We need a current transformer for metering in low-voltage switchboards, the kind the busbar simply runs through. Panel builders fit it while the bar end is still free and wire it to an ammeter or energy meter. 250 A in the bar has to read as 5 A, class 0.5 at 2.5 VA and 50 Hz. It must carry 300 A for good in panel air at 50 °C, and survive a 15 kA fault for a second without ruining the meter. The main size is a 30 x 10 mm bar, but people will also use bars 25 and 20 mm wide, or a cable up to 22 mm.

Bars sit close together, so keep it within 65 mm wide, 40 mm along the bar and 85 mm high, everything included, and under 300 g. The system runs at up to 720 V. We need 3 kV for a minute between bar and meter circuit, and at least 14 mm over any surface between them. The enclosure has to be UL 94 V-0. The meter wires are 1.5 to 4 mm² with M4 ring lugs up to 8 mm wide, and fitters will put 1.2 Nm on the screws. Utilities want to seal the connections so that tampering shows.

It also has to take the push-in mounting feet we already stock. They need two slots, 10.6 x 3 mm at the mouth, 31 mm apart and centred 2.6 mm above the underside, on both the front and the back. Plan on 100,000 a year. I want it made and tested for under €4, so please don't hand me anything that needs exotic metal or a long cure.

The designer's answer:

## What 250:5 asks of the coil

The bar is one primary turn, so the secondary has 250/5 = 50 turns. At 5 A a 2.5 VA meter needs 0.5 V. The winding and leads are about 0.04 Ω warm, which adds 0.2 V, so the core must support 0.7 V. At 300 A it must support 0.84 V.

The other loads are 1.2 Nm on each terminal screw and 720 V between bar and coil. The worst place for the voltage is any seam in the window.

## The layout and what loses

| Choice | Taken | Alternative and why it loses |
|---|---|---|
| Core | closed ring | A split core: two joints of 0.01 mm need 0.77 T / µ0 x 0.02 mm = 12 A peak, or 8.7 A r.m.s. That is 3.5% of the primary, in a 0.5 class |
| Core section | 3.5 x 25 mm | A square one of the same area, 9.3 x 9.3 mm, adds 5.8 mm a side: about 70 mm wide against 65 |
| Terminals | on top | On a side the 11.6 mm they need makes 69.6 mm wide; on the front, 46.6 mm deep. Both are over |
| Window seam | tube inside a sleeve | A butt joint leaves a path of about 2 mm through the wall, where 14 is needed |
| Coil insulation | dry, in a lapped case | Resin filling adds mixing and a long cure, which the cost aim rules out |

The width follows from the window outwards. The corner of a 31.3 x 12 mm opening lies 16.8 mm from the axis. The tunnel wall brings that to 19.0 mm, and the coil's bore is 19.4 mm in radius. Insulation and wire take 1.85 mm on each side of 3.5 mm of steel, so the coil ends at 26.6 mm. With 0.6 mm of play and a 1.8 mm wall, half the case is 29 mm and the whole is 58 mm.

## Getting from −0.65% to class 0.5

The core is grain-oriented strip with a bore of 42.5 mm and an outside of 49.5 mm. Its section holds about 82 mm² of steel. Flux density is 0.7 V / (4.44 x 50 Hz x 50 x 82 mm²) = 0.77 T.

With 50 plain turns I estimate an error of −0.65%, which is outside the class. I weigh four ways to correct it:

- **Leave out a whole turn.** This raises the output by 2%, which is too much.
- **Double the steel.** This adds about 90 g and passes 300 g.
- **Use a nickel-iron core.** This breaks the cost aim.
- **Wind two wires in hand and stop the thin one a turn short.** The 0.8 mm wire is 34% of the copper beside a 1.12 mm wire, so the output rises by 0.34 x 2% = 0.68%. The estimate becomes +0.03%.

I take the last. The two wires give 1.49 mm², or 4.0 A/mm² at 300 A. They lie in one layer and take 104 mm of the 122 mm available round the bore.

A modest core also limits what reaches the meter. At about 1.9 T it saturates and supports only 1.6 V on average. Across 0.14 Ω of meter and winding that is about 11 A on average, in short peaks, where 15 kA would otherwise drive 300 A.

## Keeping 720 V out of the seam

The case is split at mid depth, so each half moulds along the window's axis. The front half's window continues as a tube with a 0.9 mm wall, ending 1.2 mm past the joint. It slides into a sleeve on the rear half. They overlap by 14 mm, and the two wall ends bring the path from bar to coil to about 16 mm.

The sleeve and two ribs on it centre the coil. Foam rings, squeezed from 2 to 1.35 mm, hold its ends against rattle and hum.

The window has a round part for the cable and two steps, 26.4 and 21.5 mm wide, that seat the narrower bars.

## Terminals that the case locks

Each terminal is a brass plate with two legs. The legs enter slots that narrow by 3° a side, and their tags ride onto ramps under the top wall. Closing the case wedges them sideways and draws the plate down on its pedestal, so no fastener is spent on them. They can also be soldered to the coil away from the plastic, which insert moulding would prevent.

- **Torque:** 1.2 Nm over legs 13.8 mm apart is 87 N on each. Spread over 2.04 x 1.21 mm of slot wall that is about 35 MPa; the plastic yields near 55. The tapered wall bears first on the outer 0.5 mm of the leg, though, where 87 N makes about 85 MPa and the plastic yields. The neck's edges must be coined to the slot's 3°, so that the full 1.21 mm bears; in the model they are still square.
- **Thread:** plain 1.21 mm strip holds 1.7 pitches of M4. An extruded collar makes 2.5 mm, or 3.6 pitches.
- **Spacing:** 31 mm between centres, since the corner bosses stand only about 0.2 mm outside the tags.

## A cover that can be sealed

The cover's lowered centre rests on a plinth, leaving 0.2 mm at the rim, so the screw's pull goes straight into the plinth. The screw enters an M3 nut trapped between the halves. A sealing wire passes through two walls in the cover and the cross-drilled screw head, so the screw can't be turned without cutting it.

## Materials and processes at 100,000 a year

| Piece | Material | Process | What it asks of the shape |
|---|---|---|---|
| Case halves | PC-ABS V0 | injection moulding | 0.5° draft, pockets open to the joint |
| Cover | PC-ABS V0 | injection moulding | arches open to the rim |
| Core | grain-oriented electrical steel | strip wound, welded, ground, annealed, epoxy coated | one strip width, round edges |
| Winding | copper winding | toroidal shuttle machine, varnish | one layer, free bore |
| Outer wrap | polyester tape | toroidal taping | even build |
| Terminals | brass C260, tinned | progressive die with coining and tapping | holes clear of bends |
| Pads | foam | die cutting | flat rings |
| Labels | polyester film | die cutting | plain outline |

Bought parts:

- four 2.5 x 10 thread-forming screws
- two M4 x 8 screws with flat and spring washers
- one M3 nut
- one cross-drilled M3 x 6 sealing screw
- PTFE sleeving, red and black, for the two tails

## Order of assembly

1. Wind the coated core, check its ratio, varnish and tape it.
2. Sleeve the tails and solder them to the terminals.
3. Stick a pad in each half. Slide the coil onto the rear sleeve, terminals into their slots, and lay in the nut.
4. Add the front half and drive the four screws. They also squeeze the foam and seat the wedges.
5. Fit the terminal washers and screws, test insulation and accuracy, add the labels and screw on the cover.

## Check against the brief

- **Class 0.5 at 2.5 VA:** to be tested; estimated +0.03% at 250 A.
- **300 A at 50 °C:** to be tested. The 1.2 W lost at 250 A becomes 1.7 W, and over 140 cm² at 10 W/m²K that is a 12 K rise. The bar adds its own heat.
- **15 kA for a second:** to be tested. The meter heats by the r.m.s. value of the peaks, which is above their 11 A average and has to be worked out and set against the meter's short-time rating.
- **Bars and cable:** met. The narrowest place is 31.0 x 11.7 mm for the 30 x 10 bar, and 23.7 mm across the round part for the 22 mm cable.
- **Size:** met at 58 x 35 x 76.6 mm, over the sealing screw's head, against 65 x 40 x 85 mm.
- **Mass:** met at about 240 g of the 300 g allowed.
- **14 mm over surfaces:** met at about 16 mm. **3 kV:** to be tested.
- **V-0:** the grade is V-0; its rating at the 0.8 mm lip is to be confirmed.
- **M4 lugs:** met; the plate is 9 mm wide for lugs up to 8 mm. **1.2 Nm:** not shown; to be tested once the necks are coined.
- **Feet:** met, with slots of 10.6 x 3 mm on both faces, 31 mm apart and centred 2.6 mm above the underside.
- **Sealing:** missed. The terminal screws can't be turned with the cover on, but a thin probe can still reach the terminals through the arches. It could bridge them and leave the seal whole, so before release each arch must be closed but for the wire in it. The cover comes down over lugs that lie 2.5 mm above its rim, so a slot cut to the wire would still be open below it. How to close that gap too, for 1.5 to 4 mm², has to be worked out and tried; the model's arches are still open.
- **Under €4:** not costed; pieces, labour and testing have to be priced before release. The steel core with its short turn, the dry case, the tapped strip and the wedged terminals serve it.

Trade-offs I accept:

- The wire arches stand 4.4 mm farther out than the terminals, so lugs must be led about 18° outward. A lug led straight out keeps the cover from seating.
- Even closed round their wires, the arches won't keep out dust and water.
- Without the feet, nothing fixes the unit on its bar.

The unit has no shorting link, and an open winding gives dangerous peaks. The print on its labels must therefore call for a shorting terminal block in the meter wires, which the fitter closes before removing the meter. The model's labels are still blank.

design.py (build123d, millimetres) builds the pieces and their assembly, and ends with product, the parts list, where each made piece names the folder of its shop programs. Its other words: bodies: what moves as one, the first standing still; joins: how the copies of a body hold; joints: a tree, each at 0 in the pose drawn; after: joints that move first; holds_by: the pair that keeps a setting, or hand, or load; order: each copy with the way it comes from, and how far; show: about six seconds of the product at work; comes_out: pulls right out; in_place: wound, tied or threaded where it sits; yearly: how many are made in a year; spec: the ratings, loads, sizes and flows of such a product; tools: tool points with their payload; harnesses: wires and cables with their ends, holds and runs, cut to length.

FILE: design.py
"""Window current transformer 250/5 A for a 30 x 10 busbar."""
from math import cos, radians, sin, tan

from build123d import *


# Case. A half is built with its joint on z = 0, its face upward and the window round the z axis.
CASE_W, CASE_H, CASE_D = 58, 65, 35
HALF_D, TOP = CASE_D / 2, CASE_H / 2
CASE_R, EDGE_R = 2, 0.8
DRAFT, SHUT_OFF_DRAFT = 0.5, 3
WALL = 1.8
ROOM_D = HALF_D - WALL
PLAY, COIL_PLAY = 0.2, 0.5  # a side: between mouldings, and round the coil
LIP_T, LIP_H = (WALL - PLAY) / 2, 1.2
RIB_T, ROOT_R = 1, 0.6
WINDOW_W, WINDOW_H = 31.3, 12  # CT window for bar 30 x 10; the draft leaves 31 at the joint
BAR_STEPS = [(26.4, 7), (21.5, 8)]  # width and depth under the axis, for bars 25 and 20 wide
CABLE_D = 24
NOTCH_W, NOTCH_TOP = 11.5, 13
WINDOW_R = 0.3
TUBE_T, TUBE_L, SLEEVE_T = 0.9, HALF_D + LIP_H, 2.25  # the front half's tunnel is a tube that slides into the rear half's sleeve
TUNNEL_LAP = 14  # creepage from the bar to the coil for up to 1000 V
COIL_RIB_T, COIL_RIB_L, COIL_RIB_NOSE = 1.3, 22, 2
HOLE_D, HOLE_PITCH = 5.6, (49, 56)
FRONT_HOLE_DEPTH, REAR_HOLE_DEPTH = 15.5, 9
BOSS_R = HOLE_D / 2 + 1.4
SLOT_W, SLOT_H, SLOT_PITCH, SLOT_Y = 10.6, 3, 31, -29.9
FIELD_DEPTH = 0.35
LABEL_FIELD, LABEL_Y = (40.8, 12.2), 24.2
LABEL_W, LABEL_H, LABEL_R, LABEL_T = 39.4, 10.8, 1.3, 0.1
S_FIELD, S_FIELD_PITCH, S_FIELD_Y = (4.5, 4.6), 48.3, 20.4
P_FIELD, P_FIELD_Y = (17.3, 9), -26.1

# Cover, built with its rim on z = 0.
COVER_W, COVER_D, COVER_H = 56, 28.5, 11.3
COVER_WALL, COVER_EDGE_R, COVER_GAP = 1.2, 1.5, 0.2
ARCH_W, ARCH_H, ARCH_PITCH = 9, 9.4, 39.8
END_ARCH_W, END_ARCH_H = 7.5, 7.5
TRAY_W, TRAY_Z, TRAY_FLARE = 19.4, 5.8, 15
SEAL_WALL_PITCH, SEAL_WALL_T, SEAL_WALL_H = 21, 1.5, 3.5
SEAL_HOLE_W, SEAL_HOLE_H = 1.7, 2
PLINTH_W, PLINTH_WALL, PLINTH_D = 8.7, 1.5, COVER_D - 2 * COVER_WALL - 3 * PLAY
PLINTH_H = COVER_GAP + TRAY_Z - COVER_WALL

# Coil.
CORE_ID, CORE_OD, CORE_W, CORE_EDGE_R = 42.5, 49.5, 25, 0.9
CORE_COAT, WINDING_T, OUTER_TAPE = 0.25, 1.4, 0.2  # epoxy; one layer of wire, 1.22 over its enamel; polyester
WOUND = CORE_COAT + WINDING_T
TAPED = WOUND + OUTER_TAPE
PRIMARY_AMPS, SECONDARY_AMPS, HZ = 250, 5, 50
UNWOUND = 16  # degrees between start and finish, on top
TAIL_X, TAIL_Y = (CORE_OD / 2 + WOUND) * sin(radians(UNWOUND / 2)), 10  # where they rise out of the winding
TIE_W = 3
TAIL_GAP = (5, 3)  # where a tail passes between the laps of the outer tape
PAD_ID, PAD_OD, PAD_T = 40, 52, 2  # drawn at its free thickness; the coil squeezes it by a third

# Terminals: tapped brass plates on pedestals. Their two legs wedge into the top wall as the case is closed.
TERMINAL_PITCH = 31  # lugs are led 18 degrees outward, to the middle of their arches
TERMINAL_W, TERMINAL_D, TERMINAL_H = 9, 15, 2.7
STRIP_T, BEND_R, OUTLINE_R = 1.21, 1, 0.6
COLLAR_H = 1.3
PEDESTAL_W = TERMINAL_W + 1
SEAT_T, SEAT_RIB_W, SEAT_RIB_PITCH, SEAT_FLARE = 2.7, 3.4, 7, 1.5
GRIP = 0.05  # interference of a leg, across its neck and on its tag
NECK_W, TAG_H, TAG_R, EYE_D = 5.2, 4.8, 4, 2.3
TAG_DROP = TERMINAL_H + SEAT_T - GRIP
LEG_H = TAG_DROP + TAG_H

# Fasteners.
TERMINAL_THREAD, TERMINAL_LEAD, TERMINAL_SCREW_L = 4, 0.7, 8  # ISO metric M4, for ring lugs M4
COVER_THREAD, COVER_LEAD, COVER_SCREW_L = 3, 0.5, 6
SEALING_HEAD_H = 5.6
CASE_THREAD, CASE_SCREW_L = 2.5, 10  # deep in the corner holes
WASHER_T, SPRING_WASHER_T = 0.8, 0.9
NUT_AF, NUT_H = 5.5, 2.4  # ISO 4032 M3

ON_FLOOR = (Align.CENTER, Align.CENTER, Align.MIN)
HANGING = (Align.CENTER, Align.CENTER, Align.MAX)
UPWARD, DOWNWARD = (Align.CENTER, Align.MIN), (Align.CENTER, Align.MAX)
FACE = Plane.XY.offset(HALF_D)


def pair(pitch, y=0):
    return [(-pitch / 2, y), (pitch / 2, y)]


def window_outline(grow=0):
    with BuildSketch() as window:
        Circle(CABLE_D / 2)
        Rectangle(WINDOW_W, WINDOW_H)
        Rectangle(NOTCH_W, NOTCH_TOP, align=UPWARD)
        for width, depth in BAR_STEPS:
            Rectangle(width, depth, align=DOWNWARD)
        if grow:
            offset(amount=grow)
        else:
            fillet(window.vertices(), WINDOW_R)
    return window.sketch


def tunnel(grow, depth):
    """The window's outline, drafted from the face toward the joint."""
    with BuildPart() as prism:
        extrude(FACE * window_outline(grow), amount=-depth)
        draft(prism.faces().filter_by(Axis.Z, reverse=True), FACE, -DRAFT)
    return prism.part


def room_outline(grow=0):
    """The coil's room between the corner bosses and the sleeves of the foot slots."""
    with BuildSketch() as room:
        Rectangle(CASE_W - 2 * WALL, CASE_H - 2 * WALL)
        with GridLocations(CASE_W, CASE_H, 2, 2):
            RectangleRounded(CASE_W - HOLE_PITCH[0] + 2 * BOSS_R, CASE_H - HOLE_PITCH[1] + 2 * BOSS_R, BOSS_R, mode=Mode.SUBTRACT)
        with Locations(pair(SLOT_PITCH, SLOT_Y)):
            RectangleRounded(SLOT_W + 2 * WALL, SLOT_H + 2 * WALL, WALL, mode=Mode.SUBTRACT)
        fillet(room.vertices(), ROOT_R + PLAY)
        if grow:
            offset(amount=grow)
    return room.sketch


def terminal_notches():
    """For each terminal, a slot that narrows from the joint until it grips the neck; its lower edges clear the tag's fillets."""
    width = NECK_W - GRIP + TERMINAL_D * tan(radians(SHUT_OFF_DRAFT))
    with BuildPart() as notches:
        with BuildSketch() as mouths:
            with Locations(pair(TERMINAL_PITCH, TOP - SEAT_T + OUTLINE_R)):
                Rectangle(width, TAG_DROP, align=UPWARD)
                Trapezoid(width + 2 * SEAT_FLARE, SEAT_FLARE, 45, align=DOWNWARD)
        extrude(amount=TERMINAL_D / 2 + PLAY, taper=SHUT_OFF_DRAFT)
        extrude(mouths.sketch, amount=-LIP_H)
    return notches.part


def cover_screw_hole():
    with BuildPart() as hole:
        with BuildSketch(Plane.XZ.offset(-TOP - PLINTH_H)):
            Circle(COVER_THREAD / 2 + PLAY)
        extrude(amount=PLINTH_H + 2 * WALL)
    return hole.part


def case_half(hole_depth, tunnel_depth):
    """What both halves have in common."""
    with BuildPart() as half:
        with BuildSketch():
            RectangleRounded(CASE_W, CASE_H, CASE_R)
        extrude(amount=HALF_D, taper=DRAFT)
        fillet(half.edges().group_by(Axis.Z)[-1], EDGE_R)
        with BuildPart(mode=Mode.SUBTRACT) as room:
            extrude(room_outline(), amount=ROOM_D)
            draft(room.faces().filter_by(Axis.Z, reverse=True), Plane.XY, DRAFT)
        add(tunnel(SLEEVE_T, tunnel_depth))
        fillet(half.edges().filter_by_position(Axis.Z, ROOM_D - PLAY, ROOM_D + PLAY), ROOT_R)
        add(tunnel(0, HALF_D), mode=Mode.SUBTRACT)
        fillet(half.faces().sort_by(Axis.Z)[-1].inner_wires()[0].edges(), WINDOW_R)
        # Pedestals carry the terminals; ramps under the top wall draw them down by their tags
        with BuildSketch():
            with Locations(pair(TERMINAL_PITCH, TOP - WALL / 2)):
                Rectangle(PEDESTAL_W, WALL / 2 + TERMINAL_H - STRIP_T, align=UPWARD)
        extrude(amount=PEDESTAL_W / 2, taper=DRAFT)
        ramp = SEAT_T + (ROOM_D - TERMINAL_D / 2) * tan(radians(SHUT_OFF_DRAFT))
        with BuildSketch(Plane.XY.offset(ROOM_D)):
            with Locations(pair(TERMINAL_PITCH, TOP - ramp)), Locations(pair(SEAT_RIB_PITCH)):
                Rectangle(SEAT_RIB_W, SEAT_T, align=UPWARD)
        extrude(amount=-ROOM_D, taper=SHUT_OFF_DRAFT)
        # Foot slots and corner holes
        with BuildSketch(FACE):
            with Locations(pair(SLOT_PITCH, SLOT_Y)):
                Rectangle(SLOT_W, SLOT_H)
        extrude(amount=-HALF_D, taper=DRAFT, mode=Mode.SUBTRACT)
        with Locations(FACE), GridLocations(*HOLE_PITCH, 2, 2):
            Cone(HOLE_D / 2 - hole_depth * tan(radians(DRAFT)), HOLE_D / 2, hole_depth, align=HANGING, mode=Mode.SUBTRACT)
        # Sunk fields for the label and the polarity marks
        with BuildSketch(FACE):
            with Locations((0, LABEL_Y)):
                RectangleRounded(*LABEL_FIELD, 0.4)
            with Locations(pair(S_FIELD_PITCH, S_FIELD_Y)):
                RectangleRounded(*S_FIELD, 0.4)
            with Locations((0, P_FIELD_Y)):
                RectangleRounded(*P_FIELD, 1)
        extrude(amount=-FIELD_DEPTH, mode=Mode.SUBTRACT)
        # Plinth that seats the cover; a web in its pocket keeps the nut on the joint
        with BuildSketch():
            with Locations((0, TOP + PLINTH_H)):
                Rectangle(PLINTH_W, PLINTH_H + WALL / 2, align=DOWNWARD)
        extrude(amount=PLINTH_D / 2, taper=DRAFT)
        with BuildSketch():
            with Locations((0, TOP + PLINTH_H - PLINTH_WALL)):
                Rectangle(NUT_AF + PLAY, NUT_H + 2 * PLAY, align=DOWNWARD)
        extrude(amount=PLINTH_D / 2 - PLINTH_WALL, taper=DRAFT, mode=Mode.SUBTRACT)
        web_from = NUT_AF / 2 / cos(radians(30)) + PLAY
        with BuildSketch(Plane.XY.offset(PLINTH_D / 2 - PLINTH_WALL)):
            with Locations((0, TOP + PLINTH_H - PLINTH_WALL / 2)):
                Rectangle(RIB_T, PLINTH_H, align=DOWNWARD)
        extrude(amount=web_from - PLINTH_D / 2 + PLINTH_WALL, taper=DRAFT)
    return half.part


def sleeve_bore():
    """The room that the front half's tube takes in the rear half."""
    return Rot(Y=180) * tunnel(TUBE_T + PLAY, TUBE_L + PLAY)


def make_front_half():
    with BuildPart() as half:
        add(case_half(FRONT_HOLE_DEPTH, TUBE_L - TUNNEL_LAP - 2 * PLAY))
        # Tube, and lip round the room
        add(tunnel(TUBE_T, TUBE_L) - tunnel(SLEEVE_T, WALL))
        add(tunnel(0, TUBE_L), mode=Mode.SUBTRACT)
        with BuildSketch():
            add(room_outline(LIP_T))
            add(room_outline(), mode=Mode.SUBTRACT)
        extrude(amount=-LIP_H)
        with GridLocations(*HOLE_PITCH, 2, 2):
            Hole(CASE_THREAD / 2 + PLAY)
        add([terminal_notches(), cover_screw_hole()], mode=Mode.SUBTRACT)
    return half.part


def make_rear_half():
    with BuildPart() as half:
        add(case_half(REAR_HOLE_DEPTH, CASE_D - TUBE_L + TUNNEL_LAP))
        # Two ribs on the sleeve lead the coil on and centre it to within its play
        with BuildPart() as ribs:
            with BuildSketch(Plane.XY.offset(ROOM_D)):
                RectangleRounded(COIL_RIB_T, CORE_ID - 2 * TAPED - 2 * COIL_PLAY, COIL_RIB_T / 3)
            extrude(amount=-COIL_RIB_L, taper=DRAFT)
            nose = ribs.part.bounding_box().max.Y - COIL_RIB_NOSE
            with Locations((0, 0, ROOM_D)):
                Cone(nose, nose + COIL_RIB_L, COIL_RIB_L, align=HANGING, mode=Mode.INTERSECT)
            add(tunnel(TUBE_T, CASE_D), mode=Mode.SUBTRACT)
        add(sleeve_bore(), mode=Mode.SUBTRACT)
        # Rebate for the lip and pilot holes for the case screws
        with BuildSketch():
            add(room_outline(LIP_T + PLAY))
            Circle(CORE_ID / 2, mode=Mode.SUBTRACT)
        extrude(amount=LIP_H + PLAY, mode=Mode.SUBTRACT)
        with GridLocations(*HOLE_PITCH, 2, 2):
            depth, pilot = HALF_D - REAR_HOLE_DEPTH, 0.8 * CASE_THREAD / 2
            Cone(pilot, pilot + depth * tan(radians(DRAFT)), depth, align=ON_FLOOR, mode=Mode.SUBTRACT)
        add([terminal_notches(), cover_screw_hole()], mode=Mode.SUBTRACT)
    return half.part


def arch(width, height):
    """A round-headed opening that stands on y = 0."""
    with BuildSketch() as opening:
        spring = height - width / 2
        foot = width / 2 + spring * tan(radians(SHUT_OFF_DRAFT))  # it widens toward its foot
        with BuildLine():
            Polyline((-width / 2, spring), (-foot, 0), (foot, 0), (width / 2, spring))
            ThreePointArc((width / 2, spring), (0, height), (-width / 2, spring))
        make_face()
    return opening.sketch


def cover_openings():
    with BuildPart() as openings:
        with BuildSketch(Plane.XZ):  # wire arches
            with Locations(pair(ARCH_PITCH)):
                add(arch(ARCH_W, ARCH_H))
        extrude(amount=COVER_D, both=True)
        with BuildSketch(Plane.YZ.offset(ARCH_PITCH / 2)):
            add(arch(END_ARCH_W, END_ARCH_H))
        extrude(amount=COVER_D / 2)
    return openings.part


def seal_holes():
    """Holes for the sealing wire, open through the tray's floor."""
    with BuildPart() as holes:
        with BuildSketch(Plane.XY.offset(TRAY_Z - COVER_WALL)):
            with GridLocations(0, SEAL_WALL_PITCH, 1, 2):
                Rectangle(2 * SEAL_HOLE_W, SEAL_WALL_T + 2 * PLAY)
        extrude(amount=SEAL_WALL_H, taper=SHUT_OFF_DRAFT)
        with BuildSketch(Plane.XZ):
            with Locations((0, TRAY_Z - COVER_WALL)):
                add(arch(SEAL_HOLE_W, SEAL_HOLE_H + COVER_WALL))
        extrude(amount=COVER_D, both=True, mode=Mode.INTERSECT)
    return holes.part


def tray(grow=0):
    """The trough across the middle of the cover."""
    with BuildPart() as trough:
        rim = TRAY_W / 2 + COVER_H * tan(radians(TRAY_FLARE))
        with BuildSketch(Plane.XZ):
            with Locations((0, TRAY_Z)):
                Polygon((-TRAY_W / 2, 0), (TRAY_W / 2, 0), (rim, COVER_H), (-rim, COVER_H), align=None)
            if grow:
                offset(amount=grow)
        extrude(amount=COVER_D, both=True)
    return trough.part


def make_cover():
    with BuildPart() as hollow:
        with BuildSketch():
            RectangleRounded(COVER_W - 2 * COVER_WALL, COVER_D - 2 * COVER_WALL, CASE_R - COVER_WALL)
            # Two barriers between the terminals straddle the plinth
            with Locations(pair(PLINTH_W + 3 * PLAY + RIB_T)):
                Rectangle(RIB_T, COVER_D, mode=Mode.SUBTRACT)
        extrude(amount=COVER_H - COVER_WALL, taper=DRAFT)
        add(tray(COVER_WALL), mode=Mode.SUBTRACT)
        fillet(hollow.edges().group_by(Axis.Z)[-1], ROOT_R)
    with BuildPart() as cover:
        with BuildSketch():
            RectangleRounded(COVER_W, COVER_D, CASE_R)
        extrude(amount=COVER_H, taper=DRAFT)
        add(tray(), mode=Mode.SUBTRACT)
        fillet(cover.edges().group_by(Axis.Z)[-1], COVER_EDGE_R)
        with BuildSketch(Plane.XY.offset(TRAY_Z)):  # walls across the tray
            with GridLocations(0, SEAL_WALL_PITCH, 1, 2):
                Rectangle(TRAY_W + 2 * SEAL_WALL_T, SEAL_WALL_T)
        extrude(amount=SEAL_WALL_H, taper=SHUT_OFF_DRAFT)
        for room in (hollow.part, cover_openings(), seal_holes()):
            add(room, mode=Mode.SUBTRACT)
        Hole(COVER_THREAD / 2 + PLAY)
    return cover.part


def ring(bore, outside, height):
    with BuildPart() as part:
        Cylinder(outside / 2, height, align=ON_FLOOR)
        Hole(bore / 2)
    return part.part


def coil_ring(grow=0):
    """The core, and all that lies up to grow off it."""
    with BuildPart() as coil:
        with BuildSketch(Plane.XZ):
            with Locations(((CORE_OD + CORE_ID) / 4, 0)):
                RectangleRounded((CORE_OD - CORE_ID) / 2 + 2 * grow, CORE_W + 2 * grow, CORE_EDGE_R + grow)
        revolve(axis=Axis.Z)
    return coil.part


def make_core():
    return coil_ring()


def make_winding():
    with BuildPart() as winding:  # the room that the turns and the core's coat under them fill
        add(coil_ring(WOUND))
        add(coil_ring(), mode=Mode.SUBTRACT)
        with BuildSketch(Plane.XZ.offset(-CORE_ID / 2)):  # the gap between start and finish, which are tied across its middle
            Rectangle(2 * TAIL_X, CASE_D)
            Rectangle(2 * TAIL_X, TIE_W, mode=Mode.SUBTRACT)
        extrude(amount=-TOP, mode=Mode.SUBTRACT)
    return winding.part


def make_outer_wrap():
    with BuildPart() as wrap:
        add(coil_ring(TAPED))
        add(coil_ring(WOUND), mode=Mode.SUBTRACT)
        with BuildSketch(Plane.XZ.offset(-CORE_OD / 2)):
            with Locations([(side * (TAIL_GAP[0] / 2 - TAIL_X), side * TAIL_Y) for side in (1, -1)]):
                Rectangle(*TAIL_GAP)
        extrude(amount=-2 * TAPED, mode=Mode.SUBTRACT)
    return wrap.part


def make_pad():
    return ring(PAD_ID, PAD_OD, PAD_T)


def make_terminal():
    """The clamping face lies on z = 0."""
    with BuildPart() as terminal:
        with BuildSketch(Plane.YZ):
            RectangleRounded(TERMINAL_D, 2 * LEG_H, BEND_R + STRIP_T, align=DOWNWARD)
            offset(amount=-STRIP_T, mode=Mode.SUBTRACT)
        extrude(amount=TERMINAL_W, both=True)
        with BuildSketch(Plane.XZ) as legs:
            Rectangle(NECK_W, TAG_DROP, align=DOWNWARD)
            with Locations((0, -TAG_DROP)):
                Rectangle(TERMINAL_W, TAG_H, align=DOWNWARD)
            fillet(legs.vertices().group_by(Axis.Y)[1], OUTLINE_R)
            fillet(legs.vertices().group_by(Axis.Y)[0], TAG_R)
            with Locations((0, TAG_H / 2 - LEG_H)):
                Circle(EYE_D / 2, mode=Mode.SUBTRACT)
        extrude(amount=TERMINAL_D, both=True, mode=Mode.INTERSECT)
        with BuildSketch() as plate:
            Rectangle(TERMINAL_W, TERMINAL_W)
            Rectangle(NECK_W, TERMINAL_D - 2 * (BEND_R + STRIP_T))
            fillet(plate.vertices().filter_by_position(Axis.Y, -TERMINAL_W / 2, TERMINAL_W / 2), OUTLINE_R)
        extrude(amount=-STRIP_T)
        Cylinder((TERMINAL_THREAD + STRIP_T) / 2, STRIP_T + COLLAR_H, align=HANGING)  # extruded and tapped
        Hole(TERMINAL_THREAD / 2)
    return terminal.part


def make_label():
    with BuildPart() as label:
        with BuildSketch():
            RectangleRounded(LABEL_W, LABEL_H, LABEL_R)
        extrude(amount=LABEL_T)
    return label.part


def cross_screw(thread, length, head_d, head_h, crown_r):
    with BuildPart() as screw:
        Cylinder(head_d / 2, head_h, align=ON_FLOOR)
        fillet(screw.edges().sort_by(Axis.Z)[-1], crown_r)
        Cylinder(thread / 2, length, align=HANGING)
        chamfer(screw.edges().sort_by(Axis.Z)[0], thread / 8)
        for plane in (Plane.XZ, Plane.YZ):
            with BuildSketch(plane):
                with Locations((0, head_h)):
                    Trapezoid(head_d - 1.2 * crown_r, thread / 2, 50, rotation=180, align=UPWARD)
            extrude(amount=thread / 8, both=True, mode=Mode.SUBTRACT)
    return screw.part


def make_terminal_screw():
    return cross_screw(TERMINAL_THREAD, TERMINAL_SCREW_L, head_d=8, head_h=3.1, crown_r=1.8)


def make_case_screw():
    return cross_screw(CASE_THREAD, CASE_SCREW_L, head_d=4.8, head_h=2.1, crown_r=1)


def make_sealing_screw():
    with BuildPart() as screw:
        add(cross_screw(COVER_THREAD, COVER_SCREW_L, head_d=5.5, head_h=SEALING_HEAD_H, crown_r=0.8))
        with Locations((0, 0, SEALING_HEAD_H)):  # slot for a flat blade
            Box(COVER_THREAD / 4, 2 * COVER_THREAD, 1, align=HANGING, mode=Mode.SUBTRACT)
        with Locations(Plane.XZ.shift_origin((0, 0, SEAL_HOLE_H - SEAL_HOLE_W / 3))):  # for the sealing wire
            Hole(0.6)
    return screw.part


def make_washer():
    return ring(4.3, 9, WASHER_T)


def make_spring_washer():
    with BuildPart() as washer:
        add(ring(4.1, 7.6, SPRING_WASHER_T))
        with Locations(Location((0, 3, SPRING_WASHER_T / 2), (0, 30, 0))):
            Box(0.3, 3, 3, mode=Mode.SUBTRACT)
    return washer.part


def make_cover_nut():
    with BuildPart() as nut:
        with BuildSketch():
            RegularPolygon(NUT_AF / 2, 6, major_radius=False, rotation=30)
        extrude(amount=NUT_H)
        Hole(COVER_THREAD / 2)
    return nut.part


FRONT = Location((0, 0, TOP), (90, 0, 0))
REAR = FRONT * Rot(Y=180)
TERMINAL_Z, COVER_Z = CASE_H + TERMINAL_H, CASE_H + COVER_GAP
TERMINALS = [Pos(side * TERMINAL_PITCH / 2, 0, TERMINAL_Z) for side in (1, -1)]  # S1, S2

if __name__ == "__main__":
    pad, terminal, label = make_pad(), make_terminal(), make_label()
    washer, spring_washer = make_washer(), make_spring_washer()
    terminal_screw, case_screw = make_terminal_screw(), make_case_screw()
    corners = GridLocations(*HOLE_PITCH, 2, 2).locations
    assembly = Compound(children=[
        REAR * make_rear_half(),  # Rear half-1
        FRONT * make_front_half(),  # Front half-1
        FRONT * make_core(),  # Core-1
        FRONT * make_winding(),  # Winding-1
        FRONT * make_outer_wrap(),  # Outer wrap-1
        *[side * Pos(Z=ROOM_D - PAD_T) * pad for side in (REAR, FRONT)],  # Pad
        *[place * terminal for place in TERMINALS],  # Terminal
        *[place * washer for place in TERMINALS],  # Washer
        *[place * Pos(Z=WASHER_T) * spring_washer for place in TERMINALS],  # Spring washer
        *[place * Pos(Z=WASHER_T + SPRING_WASHER_T) * terminal_screw for place in TERMINALS],  # Terminal screw
        *[FRONT * corner * Pos(Z=HALF_D - FRONT_HOLE_DEPTH) * case_screw for corner in corners],  # Case screw
        Pos(Z=CASE_H + PLINTH_H - PLINTH_WALL - NUT_H) * make_cover_nut(),  # Cover nut-1
        Pos(Z=COVER_Z) * make_cover(),  # Cover-1
        Pos(Z=COVER_Z + TRAY_Z) * make_sealing_screw(),  # Sealing screw-1
        *[side * Pos(0, LABEL_Y, HALF_D - FIELD_DEPTH) * label for side in (FRONT, REAR)],  # Label
    ])


def lead(number, side, colour):
    """A sleeved tail of the winding: it runs on over the top of the ring and is soldered into its terminal's eye."""
    radius = CORE_OD / 2 + WOUND
    end = radians(UNWOUND / 2)
    tail = [-side * TAIL_X, -side * TAIL_Y, TOP + radius * cos(end)]
    eye = [side * TERMINAL_PITCH / 2, -side * TERMINAL_D / 2, TERMINAL_Z - LEG_H + TAG_H / 2]
    return {"name": f"Lead S{number}", "after": f"Terminal-{number}",
            "ends": {"tail": {"on": "Winding-1", "by": "lead", "at": tail, "out": [side * cos(end), 0, sin(end)]},
                     "eye": {"on": f"Terminal-{number}", "by": "solder", "at": eye, "out": [-side, -side, 0]}},
            "runs": [["tail", 21, "eye"]],
            "wires": [[f"S{number}", "tail.1", "eye.1", f"1.5 mm2 PTFE {colour}", SECONDARY_AMPS]]}  # the two enamelled wires in one sleeve


CASE_PLASTIC = {"material": "PC-ABS V0", "finish": "#d6d7cd plastic"}
FROM_FRONT, FROM_ABOVE = {"from": [0, -1, 0], "travel": 40}, {"from": [0, 0, 1], "travel": 20}
UNSEALED, LIFTED, OPENED = 8 * 360, 20, 4 * 360
WITHDRAWN = UNSEALED + 360 * LIFTED / COVER_LEAD

product = {
    "name": "Low-voltage window current transformer 250/5 A",
    "yearly": 100000,
    "pieces": {
        "Rear half": {"folder": "rear_half", **CASE_PLASTIC},
        "Front half": {"folder": "front_half", **CASE_PLASTIC},
        "Cover": {"folder": "cover", **CASE_PLASTIC},
        "Core": {"folder": "core", "material": "grain-oriented electrical steel", "finish": "blue epoxy"},
        "Winding": {"folder": "winding", "material": "copper winding", "finish": "copper"},
        "Outer wrap": {"folder": "outer_wrap", "material": "insulation winding", "finish": "#e0b830 plastic"},  # polyester tape
        "Pad": {"folder": "pad", "material": "foam", "finish": "black foam"},
        "Terminal": {"folder": "terminal", "material": "brass C260", "finish": "tin"},
        "Label": {"folder": "label", "material": "polyester film", "finish": "#b4bac6 plastic"},
        "Washer": {"bought": "ISO7089 M4", "finish": "zinc steel"},
        "Spring washer": {"bought": "spring lock washer M4, DIN 127 B, 4.1 x 7.6 x 0.9", "material": "zinc steel", "finish": "zinc steel", "grams": 0.2},
        "Terminal screw": {"bought": "ISO7045 M4x8", "finish": "zinc steel"},
        "Case screw": {"bought": "TAPPING 2.5x10", "finish": "zinc steel"},
        "Cover nut": {"bought": "ISO4032 M3", "finish": "zinc steel"},
        "Sealing screw": {"bought": "meter sealing screw M3x6, cross-drilled head", "material": "zinc steel", "finish": "zinc steel", "grams": 1.2,
                          "threads": [{"male": True, "d": COVER_THREAD, "pitch": COVER_LEAD, "from": [0, 0, 0], "to": [0, 0, -COVER_SCREW_L]}]},
    },
    "bodies": {"case": ["Rear half-1"], "cover": ["Cover-1"], "sealing screw": ["Sealing screw-1"],
               "S1 screw": ["Terminal screw-1"], "S2 screw": ["Terminal screw-2"]},
    "joins": [["Outer wrap-1", "Winding-1", "glue"],  # tape wound on tight, its end stuck down
              ["Winding-1", "Core-1", "glue"],  # wound on tight and varnished
              ["Pad-1", "Rear half-1", "glue"], ["Pad-2", "Front half-1", "glue"],  # self-adhesive on both faces
              ["Pad-1", "Outer wrap-1", "glue"], ["Pad-2", "Outer wrap-1", "glue"],
              ["Label-1", "Front half-1", "glue"], ["Label-2", "Rear half-1", "glue"]],
    "joints": [
        {"name": "lift", "type": "slide", "on": "case", "moves": "cover", "at": [0, 0, COVER_Z], "axis": [0, 0, 1],
         "range": [0, LIFTED], "comes_out": True, "holds_by": "hand", "after": {"unseal": WITHDRAWN}},  # in the hand while off, else screwed down
        {"name": "unseal", "type": "screw", "on": "case", "moves": "sealing screw", "at": [0, 0, COVER_Z], "axis": [0, 0, 1],
         "pitch": COVER_LEAD, "range": [0, WITHDRAWN], "comes_out": True},
        *[{"name": f"clamp S{n}", "type": "screw", "on": "case", "moves": f"S{n} screw", "at": place.position, "axis": [0, 0, 1],
           "pitch": TERMINAL_LEAD, "range": [0, 10 * 360], "comes_out": True, "after": {"unseal": WITHDRAWN, "lift": LIFTED}}
          for n, place in enumerate(TERMINALS, 1)],
    ],
    "harnesses": [lead(1, 1, "red"), lead(2, -1, "black")],
    "order": [
        {"group": "coil", "steps": [{"put": ["Core-1"]}, {"put": ["Winding-1"], "in_place": "wound"},
                                    {"put": ["Outer wrap-1"], "in_place": "wound"},
                                    {"put": ["Terminal-1", "Terminal-2"], **FROM_ABOVE}]},  # soldered to the tails away from the plastic
        {"group": "front", "steps": [{"put": ["Front half-1"]}, {"put": ["Pad-2"], "from": [0, 1, 0], "travel": 40}]},
        {"put": ["Rear half-1"]},
        {"put": ["Pad-1"], **FROM_FRONT},
        {"put": ["@coil"], **FROM_FRONT},
        {"put": ["Cover nut-1"], **FROM_FRONT},
        {"put": ["@front"], **FROM_FRONT},
        {"put": [f"Case screw-{n}" for n in range(1, 5)], **FROM_FRONT},
        {"put": ["Washer-1", "Washer-2"], **FROM_ABOVE},
        {"put": ["Spring washer-1", "Spring washer-2"], **FROM_ABOVE},
        {"put": ["Terminal screw-1", "Terminal screw-2"], **FROM_ABOVE},
        {"put": ["Label-1"], **FROM_FRONT},
        {"put": ["Label-2"], "from": [0, 1, 0], "travel": 10},
        {"put": ["Cover-1"], **FROM_ABOVE},
        {"put": ["Sealing screw-1"], **FROM_ABOVE},
    ],
    "show": [{"move": {"unseal": UNSEALED}, "seconds": 1}, {"move": {"lift": LIFTED, "unseal": WITHDRAWN}, "seconds": 1},
             {"move": {"clamp S1": OPENED, "clamp S2": OPENED}, "seconds": 1.2}, {"move": {"clamp S1": 0, "clamp S2": 0}, "seconds": 1.2},
             {"move": {"lift": 0, "unseal": UNSEALED}, "seconds": 1}, {"move": {"unseal": 0}, "seconds": 1}],
    "spec": {"mates": [["Front half-1", "CT window 30", [0, -HALF_D / 2, TOP], [0, -1, 0]],
                       ["Rear half-1", "CT window 30", [0, HALF_D / 2, TOP], [0, 1, 0]],
                       ["Terminal screw-1", "M4"], ["Terminal screw-2", "M4"],
                       ["Front half-1", "slots for push-in feet"], ["Rear half-1", "slots for push-in feet"]],
             "swap": {"pull": [0, -1, 0], "grip": "Front half-1", "live": False, "tools": True},
             "volts": 720, "amps": PRIMARY_AMPS, "hz": HZ, "ka": 15, "watts_lost": 1.2, "cooling": "AN", "grams": 240,  # class 0.5 at 2.5 VA
             "size": [CASE_W, CASE_D, COVER_Z + COVER_H]},
}
